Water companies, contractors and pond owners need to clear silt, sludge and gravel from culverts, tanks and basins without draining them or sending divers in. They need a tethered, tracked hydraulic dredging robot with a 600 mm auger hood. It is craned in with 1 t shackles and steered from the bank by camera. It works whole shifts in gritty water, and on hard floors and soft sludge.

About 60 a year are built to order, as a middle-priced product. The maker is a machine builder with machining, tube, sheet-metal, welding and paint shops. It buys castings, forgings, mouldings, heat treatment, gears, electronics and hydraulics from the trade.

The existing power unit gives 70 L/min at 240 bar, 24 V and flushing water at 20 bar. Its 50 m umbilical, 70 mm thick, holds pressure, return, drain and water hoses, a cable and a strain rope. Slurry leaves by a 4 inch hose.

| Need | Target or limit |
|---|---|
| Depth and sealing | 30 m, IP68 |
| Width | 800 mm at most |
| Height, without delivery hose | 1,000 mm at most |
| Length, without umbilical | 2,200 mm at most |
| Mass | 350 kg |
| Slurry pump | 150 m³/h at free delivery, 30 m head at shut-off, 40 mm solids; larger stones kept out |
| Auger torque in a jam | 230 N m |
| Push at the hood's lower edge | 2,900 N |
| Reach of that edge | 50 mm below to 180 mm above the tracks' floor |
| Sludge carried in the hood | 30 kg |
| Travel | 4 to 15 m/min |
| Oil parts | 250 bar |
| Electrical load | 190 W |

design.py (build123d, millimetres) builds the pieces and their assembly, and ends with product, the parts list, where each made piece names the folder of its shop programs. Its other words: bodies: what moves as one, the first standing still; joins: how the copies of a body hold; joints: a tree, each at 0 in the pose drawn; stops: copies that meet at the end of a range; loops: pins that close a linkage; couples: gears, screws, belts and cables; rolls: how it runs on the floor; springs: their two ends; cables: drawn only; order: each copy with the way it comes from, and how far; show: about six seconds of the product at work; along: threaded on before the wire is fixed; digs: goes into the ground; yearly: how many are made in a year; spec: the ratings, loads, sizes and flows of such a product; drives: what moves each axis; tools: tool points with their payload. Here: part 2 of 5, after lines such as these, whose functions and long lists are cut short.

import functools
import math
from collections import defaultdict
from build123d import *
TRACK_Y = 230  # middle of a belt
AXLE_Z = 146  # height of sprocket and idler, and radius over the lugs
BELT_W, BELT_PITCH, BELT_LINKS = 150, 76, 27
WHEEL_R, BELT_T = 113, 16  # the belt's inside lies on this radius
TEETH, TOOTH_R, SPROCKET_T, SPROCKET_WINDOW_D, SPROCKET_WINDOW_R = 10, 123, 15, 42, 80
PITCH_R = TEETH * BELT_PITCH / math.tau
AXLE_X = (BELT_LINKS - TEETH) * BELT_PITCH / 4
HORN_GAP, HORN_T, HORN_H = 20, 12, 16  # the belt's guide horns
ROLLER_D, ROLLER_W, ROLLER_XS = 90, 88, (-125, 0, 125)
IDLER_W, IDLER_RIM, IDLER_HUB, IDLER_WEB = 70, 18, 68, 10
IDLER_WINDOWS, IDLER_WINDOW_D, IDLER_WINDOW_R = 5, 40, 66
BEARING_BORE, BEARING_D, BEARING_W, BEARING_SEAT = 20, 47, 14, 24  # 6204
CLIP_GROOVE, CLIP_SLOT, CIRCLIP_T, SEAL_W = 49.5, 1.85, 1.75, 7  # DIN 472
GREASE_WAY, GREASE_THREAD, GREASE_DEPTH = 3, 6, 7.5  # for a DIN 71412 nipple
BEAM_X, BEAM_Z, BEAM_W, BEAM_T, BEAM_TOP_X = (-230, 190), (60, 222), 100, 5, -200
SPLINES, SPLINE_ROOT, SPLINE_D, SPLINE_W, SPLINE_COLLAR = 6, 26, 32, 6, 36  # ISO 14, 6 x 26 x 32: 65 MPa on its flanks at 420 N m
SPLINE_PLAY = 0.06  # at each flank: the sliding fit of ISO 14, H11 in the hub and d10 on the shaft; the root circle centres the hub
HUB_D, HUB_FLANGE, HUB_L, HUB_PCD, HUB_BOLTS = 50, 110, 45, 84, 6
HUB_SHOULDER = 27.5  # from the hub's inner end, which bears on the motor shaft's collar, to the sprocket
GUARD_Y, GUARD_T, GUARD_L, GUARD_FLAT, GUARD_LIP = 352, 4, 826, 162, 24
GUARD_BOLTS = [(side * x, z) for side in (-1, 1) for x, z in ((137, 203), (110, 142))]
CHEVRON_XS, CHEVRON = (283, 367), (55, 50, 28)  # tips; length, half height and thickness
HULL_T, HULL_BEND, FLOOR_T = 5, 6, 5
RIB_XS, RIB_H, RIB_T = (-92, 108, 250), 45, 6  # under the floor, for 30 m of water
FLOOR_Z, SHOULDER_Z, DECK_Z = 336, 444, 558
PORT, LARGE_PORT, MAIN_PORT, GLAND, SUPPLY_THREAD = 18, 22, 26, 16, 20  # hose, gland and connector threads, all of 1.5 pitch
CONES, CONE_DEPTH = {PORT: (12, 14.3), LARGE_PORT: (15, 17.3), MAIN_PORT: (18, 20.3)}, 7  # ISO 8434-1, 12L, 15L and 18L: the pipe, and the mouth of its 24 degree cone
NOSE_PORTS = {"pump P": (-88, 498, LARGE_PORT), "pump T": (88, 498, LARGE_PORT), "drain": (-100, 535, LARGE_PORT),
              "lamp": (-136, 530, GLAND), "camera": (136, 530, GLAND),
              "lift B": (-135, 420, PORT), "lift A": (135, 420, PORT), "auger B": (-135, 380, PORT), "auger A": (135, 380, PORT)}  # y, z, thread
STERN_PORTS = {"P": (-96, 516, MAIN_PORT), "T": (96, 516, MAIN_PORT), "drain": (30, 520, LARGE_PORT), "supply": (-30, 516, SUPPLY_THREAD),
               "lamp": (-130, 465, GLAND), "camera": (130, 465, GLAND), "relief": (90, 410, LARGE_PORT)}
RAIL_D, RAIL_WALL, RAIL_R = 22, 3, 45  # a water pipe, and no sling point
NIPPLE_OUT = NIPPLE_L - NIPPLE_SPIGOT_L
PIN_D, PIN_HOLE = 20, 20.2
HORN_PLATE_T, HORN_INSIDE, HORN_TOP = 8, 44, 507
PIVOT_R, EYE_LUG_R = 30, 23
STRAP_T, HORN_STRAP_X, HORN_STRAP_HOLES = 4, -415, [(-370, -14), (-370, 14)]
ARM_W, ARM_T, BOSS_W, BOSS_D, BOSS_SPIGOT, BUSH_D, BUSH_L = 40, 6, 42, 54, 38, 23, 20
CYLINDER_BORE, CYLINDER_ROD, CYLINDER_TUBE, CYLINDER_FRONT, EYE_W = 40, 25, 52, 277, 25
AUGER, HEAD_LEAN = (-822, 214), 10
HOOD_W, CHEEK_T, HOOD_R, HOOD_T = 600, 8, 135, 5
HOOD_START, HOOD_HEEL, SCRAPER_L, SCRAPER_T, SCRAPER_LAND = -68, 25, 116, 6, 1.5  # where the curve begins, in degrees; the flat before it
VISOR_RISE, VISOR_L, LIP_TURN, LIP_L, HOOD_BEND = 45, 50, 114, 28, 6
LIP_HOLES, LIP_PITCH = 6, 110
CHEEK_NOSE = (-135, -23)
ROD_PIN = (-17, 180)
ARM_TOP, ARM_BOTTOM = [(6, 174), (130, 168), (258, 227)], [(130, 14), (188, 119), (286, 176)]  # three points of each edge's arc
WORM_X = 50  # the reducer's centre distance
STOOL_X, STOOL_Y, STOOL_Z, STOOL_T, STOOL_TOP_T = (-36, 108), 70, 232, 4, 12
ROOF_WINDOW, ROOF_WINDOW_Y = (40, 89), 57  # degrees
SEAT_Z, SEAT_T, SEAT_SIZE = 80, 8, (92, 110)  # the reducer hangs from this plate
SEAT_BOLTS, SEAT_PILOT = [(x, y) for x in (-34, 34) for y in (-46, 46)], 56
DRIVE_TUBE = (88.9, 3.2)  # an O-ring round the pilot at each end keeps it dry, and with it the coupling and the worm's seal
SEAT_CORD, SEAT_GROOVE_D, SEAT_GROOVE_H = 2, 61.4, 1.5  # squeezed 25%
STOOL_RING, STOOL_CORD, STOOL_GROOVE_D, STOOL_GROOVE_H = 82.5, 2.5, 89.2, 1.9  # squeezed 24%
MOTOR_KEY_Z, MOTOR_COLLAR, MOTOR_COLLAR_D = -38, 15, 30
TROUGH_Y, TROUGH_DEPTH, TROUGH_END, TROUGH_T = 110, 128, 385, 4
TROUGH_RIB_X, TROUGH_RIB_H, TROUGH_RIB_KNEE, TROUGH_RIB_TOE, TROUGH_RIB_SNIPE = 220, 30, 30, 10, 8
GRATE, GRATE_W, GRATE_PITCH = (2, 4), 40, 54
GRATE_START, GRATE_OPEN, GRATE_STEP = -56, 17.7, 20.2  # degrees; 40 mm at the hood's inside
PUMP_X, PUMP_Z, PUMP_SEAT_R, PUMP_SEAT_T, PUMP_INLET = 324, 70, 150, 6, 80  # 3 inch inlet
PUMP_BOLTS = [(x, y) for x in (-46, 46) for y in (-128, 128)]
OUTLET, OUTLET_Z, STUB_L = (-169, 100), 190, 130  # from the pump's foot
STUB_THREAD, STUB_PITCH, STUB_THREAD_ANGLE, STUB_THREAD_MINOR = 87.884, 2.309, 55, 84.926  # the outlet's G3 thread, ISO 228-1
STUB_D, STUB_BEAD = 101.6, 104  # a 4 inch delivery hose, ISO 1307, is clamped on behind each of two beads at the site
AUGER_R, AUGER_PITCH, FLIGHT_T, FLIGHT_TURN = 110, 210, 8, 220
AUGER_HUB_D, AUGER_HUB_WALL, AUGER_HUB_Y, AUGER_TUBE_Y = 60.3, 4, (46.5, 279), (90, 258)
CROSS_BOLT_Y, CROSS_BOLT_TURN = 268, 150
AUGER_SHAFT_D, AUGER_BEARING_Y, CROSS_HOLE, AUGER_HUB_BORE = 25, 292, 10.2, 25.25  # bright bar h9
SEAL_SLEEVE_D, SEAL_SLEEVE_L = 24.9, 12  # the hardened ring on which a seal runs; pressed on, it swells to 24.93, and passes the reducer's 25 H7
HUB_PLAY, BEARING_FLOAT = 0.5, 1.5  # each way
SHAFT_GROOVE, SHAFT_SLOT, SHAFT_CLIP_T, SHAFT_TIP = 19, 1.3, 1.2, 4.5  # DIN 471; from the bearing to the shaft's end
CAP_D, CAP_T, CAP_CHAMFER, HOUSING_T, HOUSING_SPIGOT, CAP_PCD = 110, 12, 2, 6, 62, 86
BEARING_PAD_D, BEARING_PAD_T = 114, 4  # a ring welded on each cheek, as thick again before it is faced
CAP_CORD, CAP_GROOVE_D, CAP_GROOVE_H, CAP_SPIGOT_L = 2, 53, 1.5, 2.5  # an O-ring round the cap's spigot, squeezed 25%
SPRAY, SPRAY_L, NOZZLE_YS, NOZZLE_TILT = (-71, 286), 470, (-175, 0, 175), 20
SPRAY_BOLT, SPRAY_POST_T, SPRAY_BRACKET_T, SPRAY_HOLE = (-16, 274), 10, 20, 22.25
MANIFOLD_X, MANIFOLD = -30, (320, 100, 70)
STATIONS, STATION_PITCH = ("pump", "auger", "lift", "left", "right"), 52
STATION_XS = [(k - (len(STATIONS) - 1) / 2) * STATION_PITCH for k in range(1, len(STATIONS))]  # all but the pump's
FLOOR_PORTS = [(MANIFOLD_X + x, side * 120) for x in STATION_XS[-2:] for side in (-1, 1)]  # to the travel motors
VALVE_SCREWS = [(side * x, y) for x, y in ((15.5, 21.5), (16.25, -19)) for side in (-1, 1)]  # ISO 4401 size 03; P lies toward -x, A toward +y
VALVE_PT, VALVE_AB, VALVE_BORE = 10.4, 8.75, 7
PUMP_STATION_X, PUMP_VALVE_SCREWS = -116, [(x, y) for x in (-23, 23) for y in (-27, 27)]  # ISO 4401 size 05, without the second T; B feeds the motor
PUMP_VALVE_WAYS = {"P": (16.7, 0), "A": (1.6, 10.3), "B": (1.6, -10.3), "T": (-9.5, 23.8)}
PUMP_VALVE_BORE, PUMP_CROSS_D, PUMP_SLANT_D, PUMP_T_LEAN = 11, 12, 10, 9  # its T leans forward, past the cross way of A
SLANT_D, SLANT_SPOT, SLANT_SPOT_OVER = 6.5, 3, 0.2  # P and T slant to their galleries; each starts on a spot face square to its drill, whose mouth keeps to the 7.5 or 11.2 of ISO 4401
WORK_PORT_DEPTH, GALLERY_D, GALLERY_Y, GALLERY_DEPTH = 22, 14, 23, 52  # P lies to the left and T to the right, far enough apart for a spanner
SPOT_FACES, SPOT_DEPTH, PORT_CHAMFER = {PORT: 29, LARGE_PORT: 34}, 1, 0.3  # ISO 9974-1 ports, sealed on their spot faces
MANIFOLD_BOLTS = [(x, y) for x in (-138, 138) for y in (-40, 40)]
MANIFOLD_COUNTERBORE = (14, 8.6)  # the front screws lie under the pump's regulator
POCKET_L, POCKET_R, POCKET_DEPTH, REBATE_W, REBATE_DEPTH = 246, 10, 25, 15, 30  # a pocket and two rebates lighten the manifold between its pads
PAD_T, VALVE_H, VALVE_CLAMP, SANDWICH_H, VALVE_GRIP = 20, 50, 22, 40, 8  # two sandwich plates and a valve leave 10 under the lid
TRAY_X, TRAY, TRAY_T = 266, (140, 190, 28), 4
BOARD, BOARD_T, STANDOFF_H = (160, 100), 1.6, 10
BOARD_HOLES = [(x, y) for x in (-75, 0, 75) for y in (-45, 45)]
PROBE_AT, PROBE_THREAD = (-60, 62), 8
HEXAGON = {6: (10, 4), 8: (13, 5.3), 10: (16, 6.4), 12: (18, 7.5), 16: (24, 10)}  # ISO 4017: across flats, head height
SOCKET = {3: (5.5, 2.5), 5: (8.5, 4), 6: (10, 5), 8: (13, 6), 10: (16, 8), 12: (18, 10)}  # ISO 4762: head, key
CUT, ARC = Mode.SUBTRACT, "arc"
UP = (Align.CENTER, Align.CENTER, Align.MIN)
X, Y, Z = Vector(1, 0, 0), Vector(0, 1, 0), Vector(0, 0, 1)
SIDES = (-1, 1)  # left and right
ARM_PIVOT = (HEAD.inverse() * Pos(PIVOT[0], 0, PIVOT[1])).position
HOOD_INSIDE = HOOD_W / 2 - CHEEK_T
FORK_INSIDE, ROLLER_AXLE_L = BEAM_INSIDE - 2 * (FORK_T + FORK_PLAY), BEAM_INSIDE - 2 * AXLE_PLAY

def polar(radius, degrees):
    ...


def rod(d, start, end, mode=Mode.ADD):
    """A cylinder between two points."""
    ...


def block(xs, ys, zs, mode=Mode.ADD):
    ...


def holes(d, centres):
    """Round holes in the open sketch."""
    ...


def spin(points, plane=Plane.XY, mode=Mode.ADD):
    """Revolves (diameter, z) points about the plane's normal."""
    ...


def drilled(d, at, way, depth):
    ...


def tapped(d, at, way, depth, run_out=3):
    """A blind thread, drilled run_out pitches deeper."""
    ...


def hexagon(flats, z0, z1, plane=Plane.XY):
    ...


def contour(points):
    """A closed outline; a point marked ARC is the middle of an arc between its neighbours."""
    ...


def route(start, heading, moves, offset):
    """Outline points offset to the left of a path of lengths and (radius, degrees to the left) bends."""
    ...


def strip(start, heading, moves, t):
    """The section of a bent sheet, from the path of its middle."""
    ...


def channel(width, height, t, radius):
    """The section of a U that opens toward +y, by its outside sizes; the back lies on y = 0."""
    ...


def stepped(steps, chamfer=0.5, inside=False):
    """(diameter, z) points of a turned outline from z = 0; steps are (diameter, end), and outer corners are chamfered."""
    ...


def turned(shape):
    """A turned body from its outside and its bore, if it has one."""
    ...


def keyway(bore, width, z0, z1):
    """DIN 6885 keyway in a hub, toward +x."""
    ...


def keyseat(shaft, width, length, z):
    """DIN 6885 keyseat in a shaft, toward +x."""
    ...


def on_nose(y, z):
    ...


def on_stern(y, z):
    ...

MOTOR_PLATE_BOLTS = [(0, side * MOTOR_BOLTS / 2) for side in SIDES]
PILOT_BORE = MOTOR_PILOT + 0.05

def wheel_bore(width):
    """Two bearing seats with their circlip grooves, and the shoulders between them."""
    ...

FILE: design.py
ROLLER_RIM, ROLLER_WAIST = ROLLER_W / 2 - HORN_GAP / 2 - HORN_T - 2, ROLLER_D - 2 * HORN_H - 2
ROLLER = (stepped([(ROLLER_D, ROLLER_RIM), (ROLLER_WAIST, ROLLER_W - ROLLER_RIM), (ROLLER_D, ROLLER_W)], 1), wheel_bore(ROLLER_W))


def make_roller():
    with BuildPart() as roller:
        turned(ROLLER)
    return roller.part


def idler_outline(stock=0):
    """Half of the cast wheel from its parting, with draft; stock lies on the hub's face and round the tread."""
    hub, rim, web, tread = IDLER_W / 2 + stock, IDLER_RIM / 2, IDLER_WEB / 2, 2 * WHEEL_R
    edge = [(tread + 2 * stock, rim), (tread + 2 * stock + 1, 0)] if stock else [(tread - 2, rim), (tread, rim - 1), (tread, 0)]
    return [(IDLER_HUB - 2 - stock / 13, hub), (IDLER_HUB, web + 5), (IDLER_HUB + 3, web + 1.5), (IDLER_HUB + 10, web), (tread - 44, web), (tread - 36, rim), *edge]


def idler_casting(stock=0):
    half = idler_outline(stock)
    with BuildPart() as wheel:
        spin([(0, half[0][1]), *half[:-1], *half[-1:] * bool(stock), *[(d, -z) for d, z in half[-2::-1]], (0, -half[0][1])])
        for k in range(IDLER_WINDOWS):
            web = IDLER_WEB / 2
            spin([(0, -web), (IDLER_WINDOW_D + 1, -web), (IDLER_WINDOW_D, 0), (IDLER_WINDOW_D + 1, web), (0, web)], Plane(polar(IDLER_WINDOW_R, k * 360 / IDLER_WINDOWS)), CUT)
    return wheel.part


def make_idler():
    with BuildPart() as wheel:
        add(idler_casting())
        spin([(0, 0), *wheel_bore(IDLER_W), (0, IDLER_W)], Plane.XY.offset(-IDLER_W / 2), CUT)
    return wheel.part


AXLE_THREAD, AXLE_COLLAR, AXLE_WAY = 20, 25, 5


def axle_shape(length, wheel):
    journal = (length - wheel) / 2 + BEARING_SEAT
    return stepped([(BEARING_BORE, journal), (AXLE_COLLAR, length - journal), (BEARING_BORE, length)], 0.8), None


ROLLER_AXLE, IDLER_AXLE = axle_shape(ROLLER_AXLE_L, ROLLER_W), axle_shape(FORK_INSIDE, IDLER_W)


def axle(shape):
    """Grease comes in at its upper end, and leaves between the bearings."""
    length = shape[0][-1][1]
    with BuildPart() as bar:
        turned(shape)
        tapped(10, (0, 0, 0), Z, AXLE_THREAD)
        tapped(10, Z * length, -Z, AXLE_THREAD)
        drilled(AXLE_WAY, Z * length, -Z, length / 2 + 2)
        rod(GREASE_WAY, Z * length / 2, (BEARING_BORE, 0, length / 2), CUT)
    return bar.part


def make_roller_axle():
    return axle(ROLLER_AXLE)


def make_idler_axle():
    return axle(IDLER_AXLE)


GREASE_BOLT_L, GREASE_BOLT_HEAD, GREASE_BOLT_FLATS, GREASE_BOLT_THREAD = 20, 12, 17, 17
GREASE_BOLT_SHANK = [(8.4, 0), (10, 0.8), (10, GREASE_BOLT_L)]


def make_grease_bolt():
    """Holds the outer end of an axle, and carries its nipple; the tip lies on z = 0."""
    top = GREASE_BOLT_L + GREASE_BOLT_HEAD
    with BuildPart() as bolt:
        hexagon(GREASE_BOLT_FLATS, GREASE_BOLT_L, top)
        turned((GREASE_BOLT_SHANK, None))
        tapped(GREASE_THREAD, Z * top, -Z, GREASE_DEPTH)
        Hole(GREASE_WAY / 2)
    return bolt.part


HUB_CIRCLE = [tuple(polar(HUB_PCD / 2, 30 + k * 360 / HUB_BOLTS))[:2] for k in range(HUB_BOLTS)]


def make_sprocket():
    root = math.degrees(math.asin(14 / WHEEL_R))
    rim = []
    for k in range(TEETH):
        a = 90 + k * 360 / TEETH
        rim += [tuple(polar(r, a + turn))[:2] for r, turn in ((WHEEL_R, -root), (TOOTH_R, -root / 2), (TOOTH_R, root / 2), (WHEEL_R, root))]
        rim.append((*tuple(polar(WHEEL_R, a + 180 / TEETH))[:2], ARC))
    with BuildPart() as wheel:
        with BuildSketch():
            add(contour(rim))
            holes(HUB_D + 0.4, [(0, 0)])
            holes(11, HUB_CIRCLE)
            with PolarLocations(SPROCKET_WINDOW_R, TEETH // 2, 90):
                Circle(SPROCKET_WINDOW_D / 2, mode=CUT)
        extrude(amount=SPROCKET_T)
    return wheel.part


HUB = (stepped([(HUB_D, HUB_SHOULDER - 12), (HUB_FLANGE, HUB_SHOULDER), (HUB_D, HUB_L)], 0.8), stepped([(SPLINE_ROOT, HUB_L)], inside=True))


def spline_outline(width, top):
    """The corners of six straight splines, which meet inside the root circle."""
    one = [(top, -width / 2), (top, width / 2), tuple(polar(width / 2 / math.sin(math.pi / SPLINES), 180 / SPLINES))[:2]]
    return [tuple(Vector(p).rotate(Axis.Z, k * 360 / SPLINES))[:2] for k in range(SPLINES) for p in one]


HUB_SPLINES = spline_outline(SPLINE_W + SPLINE_PLAY, SPLINE_D / 2 + 0.2)


def make_sprocket_hub():
    with BuildPart() as hub:
        turned(HUB)
        with BuildSketch():
            Polygon(*HUB_SPLINES, align=None)
        extrude(amount=HUB_L, mode=CUT)
        with Locations(*HUB_CIRCLE):
            Hole(5)
    return hub.part


END_WASHER_T = 5


def make_end_washer():
    with BuildPart() as washer:
        with BuildSketch():
            Circle(20)
            holes(9, [(0, 0)])
        extrude(amount=END_WASHER_T)
    return washer.part


SPACER_L, SPACER_THREAD = GUARD_Y - TRACK_Y - BEAM_W / 2, 16
SPACER = (stepped([(18, SPACER_L)]), None)


def make_guard_spacer():
    with BuildPart() as spacer:
        turned(SPACER)
        tapped(8, Z * SPACER_L, -Z, SPACER_THREAD)
    return spacer.part


def make_guard():
    """The inside face lies on z = 0, and both lips turn in by 45 degrees."""
    half, bend = GUARD_FLAT / 2, (GUARD_T * 1.5, 45)
    radius = half + 20
    x_at = lambda y: GUARD_L / 2 - radius + math.sqrt(radius ** 2 - y ** 2)
    length, wing, thick = CHEVRON
    with BuildPart() as guard:
        with BuildSketch():
            end = x_at(half)
            add(contour([(-end, -half), (end, -half), (GUARD_L / 2, 0, ARC), (end, half), (-end, half), (-GUARD_L / 2, 0, ARC)]))
            for side in SIDES:
                for x in CHEVRON_XS:
                    Polygon(*[(side * (x - u), v) for u, v in ((0, 0), (length - 3, wing), (length + 1, wing - 2), (thick, 0), (length + 1, 2 - wing), (length - 3, -wing))], align=None, mode=CUT)
            holes(9, [(x, z - AXLE_Z) for x, z in GUARD_BOLTS])
        extrude(amount=GUARD_T)
        with BuildSketch(Plane.YZ):
            add(strip((half, GUARD_T / 2), 0, [(bend[0], -bend[1])], GUARD_T))
            mirror(about=Plane.YZ)
        extrude(amount=end - 4, both=True)
        root = route((half, GUARD_T / 2), 0, [(bend[0], -bend[1])], -GUARD_T / 2)[-1]
        for side in SIDES:
            with BuildSketch(Plane((0, side * root[0], root[1]), X * side, (0, side, 1))):
                Polygon((4 - end, 0), (end - 4, 0), (end - 44, GUARD_LIP), (44 - end, GUARD_LIP), align=None)
            extrude(amount=GUARD_T)
    return guard.part


def on_belt(s):
    """A place on the belt's inside, s along it from the top of the sprocket; x runs along, z points out."""
    wrap, run = math.pi * PITCH_R, 2 * AXLE_X
    laps, s = divmod(s % (2 * (wrap + run)), wrap + run)
    place = Pos(AXLE_X, 0, 0) * Rot(0, math.degrees(min(s, wrap) / PITCH_R), 0) * Pos(max(s - wrap, 0), 0, WHEEL_R)
    return Rot(0, 180 * laps, 0) * place


def make_track_belt():
    height = AXLE_Z - WHEEL_R
    with BuildPart() as lug:  # a cross bar with a spur beside the middle of the belt
        for z, grow in ((BELT_T - 5, 7), (height + 1, 0)):
            with BuildSketch(Plane.XY.offset(z)):
                Polygon((-5 - grow, 14 - grow / 2), (17 + grow / 2, 14 - grow / 2), (17 + grow / 2, 23 + grow / 2), (5 + grow, 26 + grow / 2), (5 + grow, 56 + 2.5 * grow), (-5 - grow, 56 + 2.5 * grow), align=None)
        loft(ruled=True)
    with BuildPart() as horns:  # on the steel insert of each link
        for side in SIDES:
            with BuildSketch(Plane.XZ.offset(side * HORN_GAP / 2)):
                Polygon((-13, 3), (-6, -HORN_H), (6, -HORN_H), (13, 3), align=None)
            extrude(amount=side * HORN_T)
    links = lambda shift: [on_belt((k + shift) * BELT_PITCH) for k in range(BELT_LINKS)]
    with BuildPart() as belt:
        with BuildSketch(Plane.XZ):
            SlotCenterToCenter(2 * AXLE_X, 2 * (WHEEL_R + BELT_T))
            SlotCenterToCenter(2 * AXLE_X, 2 * WHEEL_R, mode=CUT)
        extrude(amount=BELT_W / 2, both=True)
        with Locations(*links(0)):
            Box(32, SPROCKET_T + 3, 2 * BELT_T + 4, mode=CUT)
        with Locations(*links(0.5)):
            add(horns.part)
        with Locations(*links(0.2)):
            add(lug.part)
        with Locations(*links(0.7)):
            add(lug.part.mirror(Plane.XZ))
        with BuildSketch(Plane.XZ):
            SlotCenterToCenter(2 * AXLE_X, 2 * AXLE_Z)
        extrude(amount=BELT_W, both=True, mode=Mode.INTERSECT)
    return belt.part


# ================================================================ valve block and board
def make_manifold_pad():
    with BuildPart() as pad:
        with BuildSketch():
            RectangleRounded(30, MANIFOLD[1] + 20, 4)
            holes(8, [(0, y) for x, y in MANIFOLD_BOLTS if x > 0])
        extrude(amount=PAD_T)
    return pad.part


VALVE_THREAD, PORT_THREAD, MANIFOLD_THREAD = 12, 14, 15
GALLERY_Z, WORK_PORT_Z = MANIFOLD[2] - GALLERY_DEPTH, MANIFOLD[2] - WORK_PORT_DEPTH


def pump_mouth(port):
    return Vector(PUMP_STATION_X, 0, MANIFOLD[2]) + Vector(PUMP_VALVE_WAYS[port])


def slanted_ways(side):
    """(diameter, mouth, direction, depth) of the ways that slant from the valves' P (-1) or T (1) across to their gallery."""
    down = Vector(0, side * GALLERY_Y, -GALLERY_DEPTH)
    mouths = [(SLANT_D, Vector(x + side * VALVE_PT, 0, MANIFOLD[2])) for x in STATION_XS] + [(PUMP_SLANT_D, pump_mouth("P"))] * (side < 0)
    return [(d, at, down.normalized(), down.length) for d, at in mouths]


def pump_return_way():
    """The same for the pump valve's T, which lies over its gallery; it begins just above the face."""
    way = (-Z).rotate(Axis.Y, PUMP_T_LEAN)
    return PUMP_VALVE_BORE, pump_mouth("T") - way, way, 1 + GALLERY_DEPTH / math.cos(math.radians(PUMP_T_LEAN))


def manifold_drillings():
    """(diameter, mouth, direction, depth) of the oil ways: two galleries, and at each station P, T, A and B."""
    length, width, height = MANIFOLD
    ways = [(GALLERY_D, Vector(end * length / 2, side * GALLERY_Y, GALLERY_Z), X * -end, length / 2 + 2) for side in SIDES for end in SIDES]
    ways += [way for side in SIDES for way in slanted_ways(side)] + [pump_return_way()]
    for side, top in zip(SIDES, map(pump_mouth, "BA")):
        ways.append((PUMP_VALVE_BORE, top, -Z, WORK_PORT_DEPTH + 5))
        ways.append((PUMP_CROSS_D, Vector(top.X, side * width / 2, WORK_PORT_Z), Y * -side, width / 2 - abs(top.Y)))
    for x in STATION_XS:
        for side in SIDES:
            ways.append((VALVE_BORE, Vector(x, side * VALVE_AB, height), -Z, WORK_PORT_DEPTH + 3))
            ways.append((8, Vector(x, side * width / 2, WORK_PORT_Z), Y * -side, width / 2 - VALVE_AB))
    return ways


def manifold_ports():
    """(mouth, direction, thread) of each port, by its station or end of the block, and its side."""
    length, width, height = MANIFOLD
    xs = [pump_mouth("A").X, *STATION_XS]
    return ({(name, side): (Vector(x, side * width / 2, WORK_PORT_Z), Y * -side, LARGE_PORT if name == "pump" else PORT) for name, x in zip(STATIONS, xs) for side in SIDES}
            | {(name, side): (Vector(end * length / 2, side * GALLERY_Y, GALLERY_Z), X * -end, thread) for name, end, thread in (("supply", 1, LARGE_PORT), ("plug", -1, PORT)) for side in SIDES})


def make_manifold():
    with BuildPart() as bar:
        Box(*MANIFOLD, align=UP)
        with BuildSketch():
            SlotOverall(POCKET_L, 2 * POCKET_R)
        extrude(amount=POCKET_DEPTH, mode=CUT)
        with BuildSketch():
            with Locations(*[(0, side * MANIFOLD[1] / 2) for side in SIDES]):
                RectangleRounded(POCKET_L, 2 * REBATE_W, POCKET_R)
        extrude(amount=REBATE_DEPTH, mode=CUT)
        with Locations(*[(x, y, MANIFOLD[2]) for x, y in MANIFOLD_BOLTS]):
            CounterBoreHole(4.5, MANIFOLD_COUNTERBORE[0] / 2, MANIFOLD_COUNTERBORE[1])
        for u, v in PUMP_VALVE_SCREWS:
            tapped(6, (PUMP_STATION_X + u, v, MANIFOLD[2]), -Z, VALVE_THREAD)
        for x in STATION_XS:
            for u, v in VALVE_SCREWS:
                tapped(5, (x + u, v, MANIFOLD[2]), -Z, VALVE_THREAD)
        for at, way, thread in manifold_ports().values():
            tapped(thread, at, way, MANIFOLD_THREAD, 2)
            spin([(0, 0), (SPOT_FACES[thread], 0), (SPOT_FACES[thread], SPOT_DEPTH), (thread + 2 * PORT_CHAMFER, SPOT_DEPTH),
                  (thread, SPOT_DEPTH + PORT_CHAMFER), (0, SPOT_DEPTH + PORT_CHAMFER)], Plane(at, z_dir=way), CUT)
        for side in SIDES:
            for d, at, way, depth in slanted_ways(side):
                rod(d + SLANT_SPOT_OVER, at - way * SLANT_SPOT, at + way * SLANT_SPOT, CUT)
        for d, at, way, depth in manifold_drillings():
            drilled(d, at, way, depth)
    return bar.part


# ================================================================ steel pipes in the hull, 12 x 1.5, 15 x 2 and 18 x 2
BLOCK = Pos(MANIFOLD_X, 0, FLOOR_Z + PAD_T)
FITTING_HEX, FITTING_STUD, BULKHEAD_STUD, LOCKNUT_H, UNION_NUT_H, UNION_GRIP = 8, 13, 24, 6, 16, 9
PIPE_WALLS, PIPE_BENDS = {PORT: 1.5, LARGE_PORT: 2, MAIN_PORT: 2}, {PORT: 24, LARGE_PORT: 30, MAIN_PORT: 30}  # each end runs straight for two nut heights, as its cutting ring needs


def on_block(name, side):
    """The middle of a port's spot face, and the way out of it."""
    at, way, thread = manifold_ports()[name, side]
    return BLOCK.position + at + way * SPOT_DEPTH, -way


def in_coupling(name, side):
    """Where a pipe ends in its coupling on the manifold, and the way in which it leaves."""
    at, out = on_block(name, side)
    return at + out * (FITTING_HEX + FITTING_STUD - CONE_DEPTH), out


def in_union(wall):
    return wall.origin - wall.z_dir * (BULKHEAD_STUD - CONE_DEPTH), -wall.z_dir


def on_floor(x, y):
    return Plane((x, y, FLOOR_Z - FLOOR_T), X, -Z)


def pipe_run(start, first, via, last, end):
    """A pipe's corners; first and last are the runs in line with its two fittings."""
    return [start[0], start[0] + start[1] * first, *map(Vector, via), *[end[0] + end[1] * last] * bool(last), end[0]]


PIPES = {}  # thread and corners
for side, name, pump, auger, lift in zip(SIDES, ("Left", "Right"), ("pump P", "pump T"), ("auger B", "auger A"), ("lift B", "lift A")):
    nose_end = lambda port: in_union(on_nose(*NOSE_PORTS[port][:2]))
    PIPES[f"{name} pump pipe"] = LARGE_PORT, pipe_run(in_coupling("pump", side), 77, [], 42, nose_end(pump))
    PIPES[f"{name} auger pipe"] = PORT, pipe_run(in_coupling("auger", side), 80, [], 44, nose_end(auger))
    PIPES[f"{name} lift pipe"] = PORT, pipe_run(in_coupling("lift", side), 80, [], 46, nose_end(lift))
for side, name, port in zip(SIDES, ("Pressure pipe", "Return pipe"), "PT"):
    PIPES[name] = MAIN_PORT, pipe_run(in_coupling("supply", side), 62, [], 154, in_union(on_stern(*STERN_PORTS[port][:2])))
track_end = in_coupling("left", -1)
PIPES["Track pipe"] = PORT, pipe_run(track_end, track_end[0].Y - FLOOR_PORTS[0][1], [], 0, in_union(on_floor(*FLOOR_PORTS[0])))


def make_pipe(name):
    thread, points = PIPES[name]
    d = CONES[thread][0]
    with BuildPart() as pipe:
        with BuildLine() as path:
            FilletPolyline(*points, radius=PIPE_BENDS[thread])
        with BuildSketch(Plane(points[0], z_dir=points[1] - points[0])):
            Circle(d / 2)
            Circle(d / 2 - PIPE_WALLS[thread], mode=CUT)
        sweep(path=path.line)
    return pipe.part


def make_board_tray():
    """The origin is in the middle of its top."""
    with BuildPart() as tray:
        with BuildSketch(Plane((0, 0, 0), -Y, X)):
            add(channel(TRAY[1], TRAY[2], TRAY_T, TRAY_T))
        extrude(amount=TRAY[0] / 2, both=True)
        with BuildSketch():
            with Locations(*[(y, x) for x, y in BOARD_HOLES]):
                Circle(1.5)
            with Locations(PROBE_AT):
                Circle(PROBE_THREAD / 2)
        extrude(amount=-TRAY_T, mode=CUT)
    return tray.part


def make_driver_board():
    with BuildPart() as board:
        with BuildSketch():
            Rectangle(*BOARD)
            holes(3.2, BOARD_HOLES)
        extrude(amount=BOARD_T)
    return board.part

# ================================================================ head: plates lie in their x-y plane, which is the head's x-z
HOOD_MID = HOOD_R - HOOD_T / 2
HOOD_HEADING = HOOD_START + 90
HOOD_EDGE = polar(HOOD_MID, HOOD_START) - polar(HOOD_HEEL, HOOD_HEADING)
HOOD_PATH = [HOOD_HEEL, (HOOD_MID, 90 - HOOD_START), HOOD_T + 1, (HOOD_BEND + HOOD_T / 2, -VISOR_RISE), VISOR_L, (HOOD_BEND + HOOD_T / 2, LIP_TURN), LIP_L]
SCRAPER_HEEL = HOOD_EDGE + polar(HOOD_T / 2, HOOD_START)


def hood_outline():
    """The hood seen from the side."""
    tip = SCRAPER_HEEL - polar(SCRAPER_L, HOOD_HEADING)
    return contour([(tip.X, tip.Y), *route(HOOD_EDGE, HOOD_HEADING, HOOD_PATH, -HOOD_T / 2)[1:], CHEEK_NOSE])


CAP_BOLTS = [tuple(polar(CAP_PCD / 2, HEAD_LEAN + 90 * k))[:2] for k in range(4)]


# After welding, the reducer's seat is faced parallel to the stool's top, and both are bored in line.
# Measured from that seat, the pads on the cheeks are then faced to their distance and square, and bored in line with the cheeks.
CHEEK_BORE, SEAT_BORE = HOUSING_SPIGOT + 0.05, SEAT_PILOT + 0.05


def make_cheek():
    with BuildPart() as plate:
        with BuildSketch():
            add(hood_outline())
            holes(CHEEK_BORE, [(0, 0)])
            holes(8, CAP_BOLTS)
        extrude(amount=CHEEK_T)
    return plate.part


def make_bearing_pad(stock=0):
    """stock: on its face, until it is welded."""
    with BuildPart() as pad:
        with BuildSketch():
            Circle(BEARING_PAD_D / 2)
            holes(CHEEK_BORE, [(0, 0)])
            holes(9, CAP_BOLTS)
        extrude(amount=BEARING_PAD_T + stock)
    return pad.part


def make_hood_shell():
    lip = Vector(route(HOOD_EDGE, HOOD_HEADING, HOOD_PATH[:-1] + [LIP_L / 2 + 1], 0)[-1])
    across = polar(HOOD_T, 90 - VISOR_RISE + LIP_TURN)
    with BuildPart() as shell:
        extrude(strip(HOOD_EDGE, HOOD_HEADING, HOOD_PATH, HOOD_T), HOOD_INSIDE, both=True)
        rows = [(GRATE_START + k * GRATE_STEP, GRATE_START + k * GRATE_STEP + GRATE_OPEN) for k in range(GRATE[0])]
        grate = [(row, (k - (GRATE[1] - 1) / 2) * GRATE_PITCH, GRATE_W / 2) for row in rows for k in range(GRATE[1])]
        for angles, middle, half in ((ROOF_WINDOW, 0, ROOF_WINDOW_Y), *grate):  # for the drive and the slurry
            with BuildSketch(Plane.XY.offset(middle)):
                Polygon((0, 0), *[tuple(polar(2 * HOOD_R, a))[:2] for a in angles], align=None)
            extrude(amount=half, both=True, mode=CUT)
        for k in range(LIP_HOLES):
            at = lip + Z * (k - (LIP_HOLES - 1) / 2) * LIP_PITCH
            rod(8, at - across, at + across, CUT)
    return shell.part


def make_scraper():
    """From its heel along -x; the edge is bevelled on top."""
    with BuildPart() as blade:
        with BuildSketch(Plane.XZ):
            Polygon((0, 0), (0, SCRAPER_T), (SCRAPER_T - SCRAPER_LAND - SCRAPER_L, SCRAPER_T), (-SCRAPER_L, SCRAPER_LAND), (-SCRAPER_L, 0), align=None)
        extrude(amount=HOOD_INSIDE, both=True)
    return blade.part


def make_arm_plate():
    pivot, eye = Vector(ARM_PIVOT.X, ARM_PIVOT.Z), Vector(ROD_PIN)
    rim = lambda centre, r, a: tuple(centre + polar(r, a))[:2]
    with BuildPart() as plate:
        with BuildSketch():
            add(contour([(0, 0), ARM_BOTTOM[0], (*ARM_BOTTOM[1], ARC), rim(pivot, PIVOT_R, -75), (*rim(pivot, PIVOT_R, 30), ARC), rim(pivot, PIVOT_R, 132),
                         (*ARM_TOP[1], ARC), rim(eye, EYE_LUG_R, -5), (*rim(eye, EYE_LUG_R, 90), ARC), rim(eye, EYE_LUG_R, 180), (eye.X - EYE_LUG_R, 150)]))
            add(hood_outline(), mode=CUT)
            holes(BOSS_SPIGOT + 0.3, [tuple(pivot)[:2]])
            holes(PIN_HOLE, [ROD_PIN])
        extrude(amount=ARM_T)
    return plate.part


def arm_strap(edge, inward, start, end):
    """A rolled strip between the arm's plates, 3 inside their edge, over the share start to end of it."""
    arc = Edge.make_three_point_arc(*edge)
    radius = arc.radius + 3 + STRAP_T / 2
    first, last = [math.degrees(math.atan2(*tuple(arc @ share - arc.arc_center)[1::-1])) for share in (start, end)]
    with BuildPart() as strap:
        extrude(strip(arc.arc_center + polar(radius, first), first + 90 * inward, [(radius, last - first)], STRAP_T), ARM_W / 2 - ARM_T, both=True)
    return strap.part


def make_upper_strap():
    return arm_strap(ARM_TOP, 1, 0.1, 0.94)


def make_lower_strap():
    return arm_strap(ARM_BOTTOM, -1, 0.12, 0.9)


# The bosses are welded with a rough bore. Both are then bored in one line through the welded head, and only then take their bushes.
BOSS_COLLAR = (BOSS_W - ARM_W) / 2 + ARM_T
BOSS = (stepped([(BOSS_SPIGOT, BOSS_COLLAR), (BOSS_D, BOSS_W - BOSS_COLLAR), (BOSS_SPIGOT, BOSS_W)]), stepped([(BUSH_D, BOSS_W)], inside=True))


def make_pivot_boss():
    with BuildPart() as boss:
        turned(BOSS)
    return boss.part


EYE_SPACER_L = (HORN_INSIDE - EYE_W) / 2 - 0.5
EYE_SPACER = (stepped([(32, EYE_SPACER_L)]), stepped([(PIN_D + 0.3, EYE_SPACER_L)], inside=True))


def make_eye_spacer():
    with BuildPart() as ring:
        turned(EYE_SPACER)
    return ring.part


def make_stool_wall():
    """Front and sides of the auger motor's stool, in the head's frame."""
    top, (front, rear) = STOOL_Z - STOOL_TOP_T, STOOL_X
    visor = [Vector(p) for p in route(HOOD_EDGE, HOOD_HEADING, HOOD_PATH, -HOOD_T / 2) if ARC not in p][4]
    foot = visor.Y + (visor.X - front) * math.tan(math.radians(VISOR_RISE))
    with BuildPart() as wall:
        with BuildSketch(Plane((front, 0, top), -Y, Z)):
            add(channel(2 * STOOL_Y, rear - front, STOOL_T, STOOL_T))
        extrude(amount=-top)
        with BuildSketch(Plane.XZ):
            add(hood_outline())
            Polygon((front - 1, 0), (front + 3 * STOOL_T, 0), (front + 3 * STOOL_T, foot), (front - 1, foot), align=None)
        extrude(amount=STOOL_Y + 1, both=True, mode=CUT)
    return wall.part


STOOL_BACK_Z = math.sqrt(HOOD_R ** 2 - (STOOL_X[1] - STOOL_T) ** 2)


def make_stool_back():
    with BuildPart() as plate:
        block((STOOL_T - STOOL_Y, STOOL_Y - STOOL_T), (STOOL_BACK_Z, STOOL_Z - STOOL_TOP_T), (0, STOOL_T))
    return plate.part


ACCESS_D = 16


def make_stool_top(grooved=True):
    """About the motor's axis; four holes let a key reach the reducer's screws."""
    with BuildPart() as plate:
        with BuildSketch():
            with Locations((sum(STOOL_X) / 2 - WORM_X, 0)):
                RectangleRounded(STOOL_X[1] - STOOL_X[0], 2 * STOOL_Y, 4)
            holes(PILOT_BORE, [(0, 0)])
            holes(12, MOTOR_PLATE_BOLTS)
            holes(ACCESS_D, SEAT_BOLTS)
        extrude(amount=STOOL_TOP_T)
        if grooved:
            rod(STOOL_GROOVE_D, Z * STOOL_TOP_T, Z * (STOOL_TOP_T - STOOL_GROOVE_H), CUT)
    return plate.part


DRIVE_TUBE_L = STOOL_Z - STOOL_TOP_T - SEAT_Z - SEAT_T


def make_drive_tube():
    with BuildPart() as tube:
        Cylinder(DRIVE_TUBE[0] / 2, DRIVE_TUBE_L, align=UP)
        Hole(DRIVE_TUBE[0] / 2 - DRIVE_TUBE[1])
    return tube.part


def make_reducer_seat(stock=0):
    """stock: on its face, until it is welded."""
    with BuildPart() as plate:
        with BuildSketch(Plane.XY.offset(-stock)):
            RectangleRounded(*SEAT_SIZE, 6)
            holes(SEAT_BORE, [(0, 0)])
            holes(9, SEAT_BOLTS)
        extrude(amount=SEAT_T + stock)
        if not stock:
            rod(SEAT_GROOVE_D, (0, 0, 0), Z * SEAT_GROOVE_H, CUT)
    return plate.part


def trough_top(x):
    """The underside of the pump's seat, in the trough's level frame."""
    lean = math.radians(HEAD_LEAN)
    return (PUMP_Z - PUMP_SEAT_T - x * math.sin(lean)) / math.cos(lean)


def make_trough():
    """The suction box between hood and pump; its origin is on the auger's axis, and its bottom lies level."""
    front = math.sqrt(HOOD_R ** 2 - (TROUGH_DEPTH - TROUGH_T) ** 2)
    with BuildPart() as trough:
        with BuildSketch(Plane((front, 0, -TROUGH_DEPTH), Y, X)):
            add(channel(2 * TROUGH_Y, 2 * TROUGH_DEPTH, TROUGH_T, TROUGH_T))
        extrude(amount=TROUGH_END - front)
        with BuildSketch(Plane.XZ):
            Circle(HOOD_R)
            Polygon((0, trough_top(0)), (400, trough_top(400)), (400, 200), (0, 200), align=None)
        extrude(amount=TROUGH_Y + 1, both=True, mode=CUT)
        relief = math.sqrt(HOOD_R ** 2 - (TROUGH_DEPTH - 2 * TROUGH_T) ** 2)
        for side in SIDES:
            block((0, relief), (side * (TROUGH_Y - 2 * TROUGH_T), side * 200), (-200, 2 * TROUGH_T - TROUGH_DEPTH), CUT)
    return trough.part


def make_trough_rib():  # stands on the box's bottom, with a knee up each side
    half, top = TROUGH_Y - TROUGH_T, TROUGH_RIB_H + TROUGH_RIB_KNEE
    toe = half - TROUGH_RIB_TOE
    with BuildPart() as rib:
        with BuildSketch() as outline:
            Polygon((0, 0), (half, 0), (half, top), (toe, top), (toe - TROUGH_RIB_KNEE, TROUGH_RIB_H), (0, TROUGH_RIB_H), align=None)
            chamfer(outline.vertices().sort_by_distance((half, 0))[0], TROUGH_RIB_SNIPE)
            mirror(about=Plane.YZ)
        extrude(amount=RIB_T)
    return rib.part


def make_trough_end():
    half = TROUGH_Y - TROUGH_T
    with BuildPart() as plate:
        with BuildSketch() as outline:
            Polygon((-half, TROUGH_T - TROUGH_DEPTH), (half, TROUGH_T - TROUGH_DEPTH), (half, trough_top(TROUGH_END)), (-half, trough_top(TROUGH_END)), align=None)
            fillet(outline.vertices().group_by(Axis.Y)[0], TROUGH_T + 0.5)
        extrude(amount=TROUGH_T)
    return plate.part


def make_pump_seat():
    """About the pump's axis; its tongue roofs the trough as far as the hood."""
    front = math.sqrt(HOOD_R ** 2 - (PUMP_Z - PUMP_SEAT_T) ** 2) - PUMP_X
    with BuildPart() as plate:
        with BuildSketch():
            Circle(PUMP_SEAT_R)
            Polygon((front, -TROUGH_Y - 6), (0, -TROUGH_Y - 6), (0, TROUGH_Y + 6), (front, TROUGH_Y + 6), align=None)
            holes(PUMP_INLET, [(0, 0)])
            holes(11, PUMP_BOLTS)
        extrude(amount=PUMP_SEAT_T)
    return plate.part


def make_spray_post():
    x, z = SPRAY_BOLT
    with BuildPart() as plate:
        with BuildSketch():
            with Locations((x + 6, z - 30)):
                RectangleRounded(40, 88, 4)
            holes(8, [SPRAY_BOLT])
        extrude(amount=SPRAY_POST_T)
    return plate.part


def make_spray_bracket():
    (bx, bz), (x, z) = SPRAY, SPRAY_BOLT
    with BuildPart() as plate:
        with BuildSketch() as outline:
            Polygon((bx - 20, bz - 32), (bx + 8, bz - 32), (bx + 20, z - 18), (x + 18, z - 18), (x + 18, z + 20), (bx + 20, bz + 20), (bx - 20, bz + 20), align=None)
            fillet(outline.vertices(), 3)
            holes(SPRAY_HOLE, [SPRAY])
            holes(9, [SPRAY_BOLT])
        extrude(amount=SPRAY_BRACKET_T)
    return plate.part


SOCKET_SPIGOT, NOZZLE_SOCKET_L, SPRAY_TUBE_L = 10, 24, SPRAY_L - 2 * NIPPLE_OUT


def make_spray_bar():
    """The nozzle holes face +x."""
    with BuildPart() as pipe:
        Cylinder(RAIL_D / 2, SPRAY_TUBE_L)
        Hole(RAIL_D / 2 - RAIL_WALL)
        for y in NOZZLE_YS:
            rod(SOCKET_SPIGOT, (0, 0, y), (RAIL_D, 0, y), CUT)
    return pipe.part


NOZZLE_SOCKET, NOZZLE_THREAD = (stepped([(SOCKET_SPIGOT - 0.2, 2.5), (16, NOZZLE_SOCKET_L)]), None), 10


def make_nozzle_socket():
    with BuildPart() as socket:
        turned(NOZZLE_SOCKET)
        tapped(10, Z * NOZZLE_SOCKET_L, -Z, NOZZLE_THREAD)
        rod(5, -Z, Z * NOZZLE_SOCKET_L, CUT)
    return socket.part


def helicoid(inner, outer, low, high, turn, hand):
    """A band between two radii and two heights, swept along the auger's helix."""
    with BuildPart() as band:
        with BuildLine() as path:
            Helix(AUGER_PITCH, AUGER_PITCH * turn / 360, (inner + outer) / 2, lefthand=hand < 0)
        with BuildSketch(Plane.XZ):
            Polygon((inner, low), (outer, low), (outer, high), (inner, high), align=None)
        sweep(path=path.line, is_frenet=True)
    return band.part


FLIGHT_BORE = AUGER_HUB_D + 0.4


def flight(hand):
    return helicoid(FLIGHT_BORE / 2, AUGER_R, -FLIGHT_T / 2, FLIGHT_T / 2, FLIGHT_TURN, hand)


def make_left_flight():
    return flight(1)


def make_right_flight():
    return flight(-1)


AUGER_TUBE_L, HUB_SPIGOT, HUB_SPIGOT_L = AUGER_TUBE_Y[1] - AUGER_TUBE_Y[0], 52, 8
INNER_BOSS_L, OUTER_BOSS_L = AUGER_TUBE_Y[0] - AUGER_HUB_Y[0] + HUB_SPIGOT_L, AUGER_HUB_Y[1] - AUGER_TUBE_Y[1] + HUB_SPIGOT_L
OUTER_BOSS_CROSS = AUGER_HUB_Y[1] - CROSS_BOLT_Y
BOSS_RIM = 60
INNER_BOSS = (stepped([(44, 38), (BOSS_RIM, INNER_BOSS_L - HUB_SPIGOT_L), (HUB_SPIGOT, INNER_BOSS_L)], 1), stepped([(AUGER_HUB_BORE, INNER_BOSS_L)], inside=True))
OUTER_BOSS = (stepped([(BOSS_RIM, OUTER_BOSS_L - HUB_SPIGOT_L), (HUB_SPIGOT, OUTER_BOSS_L)], 1), stepped([(AUGER_HUB_BORE, OUTER_BOSS_L)], inside=True))


def make_auger_hub():
    """A tube; a boss is welded into each end, on a mandrel."""
    return make_ring(AUGER_HUB_D - 2 * AUGER_HUB_WALL, AUGER_HUB_D, AUGER_TUBE_L)


def make_inner_hub_boss():
    with BuildPart() as boss:
        turned(INNER_BOSS)
        keyway(AUGER_SHAFT_D, 8, 0, INNER_BOSS_L)  # lets the shaft's key pass
    return boss.part


def make_outer_hub_boss():
    with BuildPart() as boss:
        turned(OUTER_BOSS)
        keyway(AUGER_SHAFT_D, 8, 0, OUTER_BOSS_L)
        rod(CROSS_HOLE, (-BOSS_RIM, 0, OUTER_BOSS_CROSS), (BOSS_RIM, 0, OUTER_BOSS_CROSS), CUT)
    return boss.part


AUGER_SHAFT_L, AUGER_KEY = 2 * (AUGER_BEARING_Y + BEARING_W + SHAFT_TIP), 50
JOURNAL_L = SHAFT_TIP + BEARING_W + SEAL_SLEEVE_L
AUGER_SHAFT = (stepped([(BEARING_BORE, JOURNAL_L), (AUGER_SHAFT_D, AUGER_SHAFT_L - JOURNAL_L), (BEARING_BORE, AUGER_SHAFT_L)], 0.8), None)
SEAL_SLEEVE_BORE = BEARING_BORE - 0.04
SEAL_SLEEVE = (stepped([(SEAL_SLEEVE_D, SEAL_SLEEVE_L)], 0.8), stepped([(SEAL_SLEEVE_BORE, SEAL_SLEEVE_L)], inside=True))


def make_auger_shaft():
    with BuildPart() as shaft:
        turned(AUGER_SHAFT)
        keyseat(AUGER_SHAFT_D, 8, AUGER_KEY, AUGER_SHAFT_L / 2)
        for side in SIDES:
            z = AUGER_SHAFT_L / 2 + side * CROSS_BOLT_Y
            rod(CROSS_HOLE, (-AUGER_SHAFT_D, 0, z), (AUGER_SHAFT_D, 0, z), CUT)
        for z in (SHAFT_TIP - SHAFT_SLOT, AUGER_SHAFT_L - SHAFT_TIP):
            spin([(SHAFT_GROOVE, z), (AUGER_SHAFT_D, z), (AUGER_SHAFT_D, z + SHAFT_SLOT), (SHAFT_GROOVE, z + SHAFT_SLOT)], mode=CUT)
    return shaft.part


def make_seal_sleeve():
    with BuildPart() as sleeve:
        turned(SEAL_SLEEVE)
    return sleeve.part


HOUSING_NOSE = 23  # how far it reaches in from the pad's face
HOUSING_Y = HOOD_W / 2 + BEARING_PAD_T - HOUSING_NOSE
HOUSING_L, SEAL_SEAT, SEAL_SHOULDER = HOUSING_NOSE + HOUSING_T, SEAL_W + 0.5, 33
HOUSING = (stepped([(HOUSING_SPIGOT, HOUSING_NOSE), (CAP_D, HOUSING_L)], 0.8),
           stepped([(40, SEAL_SEAT), (SEAL_SHOULDER, AUGER_BEARING_Y - BEARING_FLOAT - HOUSING_Y), (BEARING_D, HOUSING_L - CAP_GROOVE_H), (CAP_GROOVE_D, HOUSING_L)], 0.4, inside=True))
CAP_L, CAP_RIM = CAP_SPIGOT_L + CAP_T, CAP_D - 4
CAP = (stepped([(BEARING_D - 0.1, CAP_SPIGOT_L), (CAP_RIM, CAP_L)])[:-2] + [(CAP_RIM, CAP_L - CAP_CHAMFER), (CAP_RIM - 2 * CAP_CHAMFER, CAP_L)], None)
CAP_RECESS = (40, CAP_L - 4)
CAP_GREASE = polar(1, HEAD_LEAN + 45)  # the nipple faces the rear
CAP_NIPPLE = CAP_GREASE * CAP_RIM / 2 + Z * (CAP_SPIGOT_L + CAP_T / 2 - 0.5)


def make_bearing_housing():
    with BuildPart() as housing:
        turned(HOUSING)
        with Locations(*CAP_BOLTS):
            Hole(4.5)
    return housing.part


def make_bearing_cap():
    with BuildPart() as cap:
        turned(CAP)
        Cylinder(CAP_RECESS[0] / 2, CAP_RECESS[1], align=UP, mode=CUT)
        tapped(GREASE_THREAD, CAP_NIPPLE, -CAP_GREASE, GREASE_DEPTH)
        rod(GREASE_WAY, CAP_NIPPLE, Z * CAP_NIPPLE.Z, CUT)
        with Locations(*CAP_BOLTS):
            Hole(4.5)
    return cap.part


JAW_D, JAW_HUB_L, JAW_GAP, JAWS = 55, 42, 18, 4  # a jaw coupling, size 24, takes up what is left between motor and worm
DRIVE_SHAFT_Z, WORM_TOP, WORM_BORE = 46, 84, 19  # heights in the head
SPIDER_Z = STOOL_Z - MOTOR_COLLAR - 0.5 - JAW_HUB_L - JAW_GAP
DRIVE_SHAFT_L = SPIDER_Z - 0.5 - DRIVE_SHAFT_Z
DRIVE_COLLAR = (WORM_TOP - DRIVE_SHAFT_Z, SPIDER_Z - JAW_HUB_L - DRIVE_SHAFT_Z)
DRIVE_SHAFT = (stepped([(WORM_BORE - 0.03, DRIVE_COLLAR[0]), (30, DRIVE_COLLAR[1]), (WORM_BORE - 0.03, DRIVE_SHAFT_L)]), None)
DRIVE_KEYS = [(WORM_BORE, 6, 25, z) for z in (18, DRIVE_SHAFT_L - 20)]  # shaft, width, length, height


def make_drive_shaft():
    with BuildPart() as shaft:
        turned(DRIVE_SHAFT)
        for seat in DRIVE_KEYS:
            keyseat(*seat)
    return shaft.part


STUB_SCREWED, STUB_RELIEF = 26, 84
STUB_TOP, STUB_BEAD_L, STUB_BEAD_PITCH = STUB_SCREWED + STUB_L, 8, 30
STUB_BEADS = [STUB_TOP - STUB_BEAD_PITCH, STUB_TOP]  # each is a cone from its tip down to a square shoulder
STUB = (stepped([(STUB_THREAD, STUB_SCREWED - 6), (STUB_RELIEF, STUB_SCREWED), (STUB_D, STUB_TOP)], 1)[:-2]
        + [p for z in STUB_BEADS for p in ((STUB_D, z - STUB_BEAD_L), (STUB_BEAD, z - STUB_BEAD_L), (STUB_BEAD, z - STUB_BEAD_L + 2), (STUB_D, z))],
        [(77, 0), (76, 0.5), (76, STUB_SCREWED + 4), (92, STUB_SCREWED + 24), (92, STUB_TOP - 1), (94, STUB_TOP)])


def make_discharge_stub():
    with BuildPart() as stub:
        turned(STUB)
    return stub.part


# ================================================================ standard parts
def shank(d, length):
    spin([(0, 0), (d, 0), (d, 0.6 - length), (d - 1.2, -length), (0, -length)])


def make_hex_bolt(d, length):
    flats, height = HEXAGON[d]
    with BuildPart() as bolt:
        hexagon(flats, 0, height)
        spin([(0, 0), (1.2 * flats, 0), (1.2 * flats, 0.8 * height), (0.95 * flats, height), (0, height)], mode=Mode.INTERSECT)
        shank(d, length)
    return bolt.part


def key_socket(flats, top, depth):
    with BuildSketch(Plane.XY.offset(top)) as socket:
        RegularPolygon(flats / 2, 6, major_radius=False)
    extrude(socket.sketch, -depth, mode=CUT)


def make_cap_screw(d, length):
    head, key = SOCKET[d]
    with BuildPart() as screw:
        spin([(0, 0), (head, 0), (head, 0.9 * d), (head - 0.2 * d, d), (0, d)])
        key_socket(key, d, d / 2)
        shank(d, length)
    return screw.part


def make_lid_screw():  # ISO 7380 M8 x 25
    with BuildPart() as screw:
        with BuildSketch(Plane.XZ):
            add(contour([(0, 0), (7, 0), (7, 0.7), (5.5, 3, ARC), (2.9, 4.4), (0, 4.4)]))
        revolve(axis=Axis.Z)
        key_socket(5, 4.4, 2.6)
        shank(8, 25)
    return screw.part


def make_nut(d, flats, height, collar=0):
    with BuildPart() as nut:
        hexagon(flats, 0, height)
        if collar:
            rod(0.9 * flats, Z * height, Z * (height + collar))
        Hole(d / 2)
    return nut.part


def make_ring(bore, outside, width):
    with BuildPart() as ring:
        Cylinder(outside / 2, width, align=UP)
        Hole(bore / 2)
    return ring.part


def make_shoulder_screw(length):
    """ISO 7379, 20 mm with M16; the shoulder's end lies on z = 0."""
    with BuildPart() as pin:
        spin([(0, length + 14), (27.6, length + 14), (30, length + 12.8), (30, length), (18.8, length), (18.8, length - 2), (PIN_D, length - 2), (PIN_D, 0.6), (18.8, 0),
              (13.23, 0), (13.23, -4.8), (16, -4.8), (16, -20.8), (13.6, -22), (0, -22)])
        key_socket(10, length + 14, 8.8)
    return pin.part


def make_key(width, length):
    """DIN 6885 form A; it stands on z = 0 and runs along x."""
    with BuildPart() as key:
        with BuildSketch():
            SlotOverall(length, width)
        extrude(amount={6: 6, 8: 7}[width])
        chamfer(key.edges().filter_by(Plane.XY), 0.3)
    return key.part


def make_lip_seal(bore, outside):
    """Its closed face lies on z = 0."""
    with BuildPart() as seal:
        spin([(outside, 0), (outside, SEAL_W), (outside - 3, SEAL_W), (outside - 3, 2), (bore + 4, 2), (bore + 4, SEAL_W - 0.5), (bore + 2, SEAL_W - 0.5),
              (bore, 5), (bore + 2, 2), (bore, 0.7), (bore + 1, 0)])
    return seal.part


def make_o_ring(bore, cord):
    with BuildPart() as ring:
        Torus((bore + cord) / 2, cord / 2)
    return ring.part


def make_grease_nipple():  # DIN 71412 A
    with BuildPart() as nipple:
        hexagon(7, 0, 3)
        spin([(0, 3), (6, 3), (4.9, 4.4), (4.9, 5.8), (6.5, 6.8), (6.5, 7.9), (3.2, 10.5), (0, 10.5)])
        shank(GREASE_THREAD, 5.5)
        rod(2.5, -Z * 5.5, Z * 3, CUT)
    return nipple.part


def sectors(count, first, inner, height):
    """Jaws or a spider's legs, each a sixteenth of the round."""
    half = 45 / JAWS - 0.05
    with BuildSketch() as section:
        for k in range(count):
            at = lambda r, a: tuple(polar(r, first + k * 360 / count + a))[:2]
            add(contour([at(inner, -half), at(JAW_D / 2, -half), (*at(JAW_D / 2, 0), ARC), at(JAW_D / 2, half), at(inner, half)]))
    extrude(section.sketch, height)


def make_coupling_hub(bore, width):
    """Its jaws stand on z = 0."""
    with BuildPart() as hub:
        spin([(bore, 0), (JAW_D, 0), (JAW_D, 1 - JAW_HUB_L), (JAW_D - 2, -JAW_HUB_L), (bore + 1, -JAW_HUB_L), (bore, 0.5 - JAW_HUB_L)])
        sectors(JAWS, 90 / JAWS, 18.5, JAW_GAP - 2)
        keyway(bore, width, -JAW_HUB_L, 0)
    return hub.part


def make_coupling_spider():
    with BuildPart() as spider:
        Cylinder(18, JAW_GAP, align=UP)
        sectors(2 * JAWS, 0, 17, JAW_GAP)
        Hole(13.5)
    return spider.part


def make_circlip():  # DIN 472, 47 x 1.75
    with BuildPart() as ring:
        with BuildSketch():
            Circle(CLIP_GROOVE / 2)
            with Locations((0, -0.9)):
                Circle(CLIP_GROOVE / 2 - 3.5, mode=CUT)
            with Locations(*[(side * 6.5, -20.5) for side in SIDES]):
                Circle(3)
                Circle(1.25, mode=CUT)
            Rectangle(7.3, CLIP_GROOVE, align=(Align.CENTER, Align.MAX), mode=CUT)
        extrude(amount=CIRCLIP_T)
    return ring.part


def make_shaft_circlip():  # DIN 471, 20 x 1.2
    with BuildPart() as ring:
        with BuildSketch():
            with Locations((0, 0.5)):
                Circle(SHAFT_GROOVE / 2 + 2.1)
            with Locations(*[(side * 3.8, -11) for side in SIDES]):
                Circle(2.2)
                Circle(1, mode=CUT)
            Circle(SHAFT_GROOVE / 2, mode=CUT)
            Rectangle(3.6, SHAFT_GROOVE, align=(Align.CENTER, Align.MAX), mode=CUT)
        extrude(amount=SHAFT_CLIP_T)
    return ring.part


def make_standoff():
    with BuildPart() as pillar:
        hexagon(5.5, 0, STANDOFF_H)
        shank(3, 6)
        rod(3, Z * STANDOFF_H, Z * (STANDOFF_H - 7), CUT)
    return pillar.part


def make_gland(thread, flats, bore):
    with BuildPart() as gland:
        hexagon(flats, 0, 3.5)
        spin([(0, -16), (thread, -16), (thread, 0), (thread - 1, 0), (thread - 1, 7), (thread + 4, 7), (thread + 4, 20), (thread - 1, 25), (0, 25)])
        Hole(bore / 2)
    return gland.part


def make_leak_probe():
    """Hangs through the tray, with its prism just over the floor."""
    with BuildPart() as probe:
        hexagon(11, 0, 5)
        spin([(0, 0), (PROBE_THREAD, 0), (PROBE_THREAD, 6 - TRAY[2]), (0, 2 - TRAY[2])])
    return probe.part


WALL_STUD, SOCKET_H, PLUG_L = 16, 22, 56


def make_supply_socket():
    with BuildPart() as socket:
        hexagon(27, 0, 8)
        rod(LARGE_PORT, Z * 8, Z * SOCKET_H)
        shank(SUPPLY_THREAD, WALL_STUD)
        rod(16, Z * 10, Z * SOCKET_H, CUT)
    return socket.part


def make_supply_plug():
    """Its locking sleeve reaches down from z = 0."""
    with BuildPart() as plug:
        spin([(0, -11), (15.9, -11), (15.9, 0), (LARGE_PORT, 0), (LARGE_PORT, -12), (30, -12), (30, 16), (24, 18), (24, 30), (15, PLUG_L), (0, PLUG_L)])
    return plug.part


def make_hull_relief_valve():
    """A poppet under a slotted cap; its knob lifts it by hand."""
    with BuildPart() as valve:
        hexagon(27, 0, 8)
        spin([(0, 8), (26, 8), (26, 22), (6, 24), (6, 28), (14, 28), (14, 32), (0, 32)])
        shank(LARGE_PORT, WALL_STUD)
        rod(15, -Z * WALL_STUD, Z * 7, CUT)
        for way in (X, Y):
            rod(9, Z * 15 - way * 14, Z * 15 + way * 14, CUT)
    return valve.part


# ================================================================ hose fittings: the seat lies on z = 0, the thread points to -z
HOSE = {PORT: 16, LARGE_PORT: 21, MAIN_PORT: 21, "water": 25, "thin": 14}  # outside diameters
NUT_H, FERRULE_L, ELBOW_R, HOSE_END_L = 13, 38, 22, 58
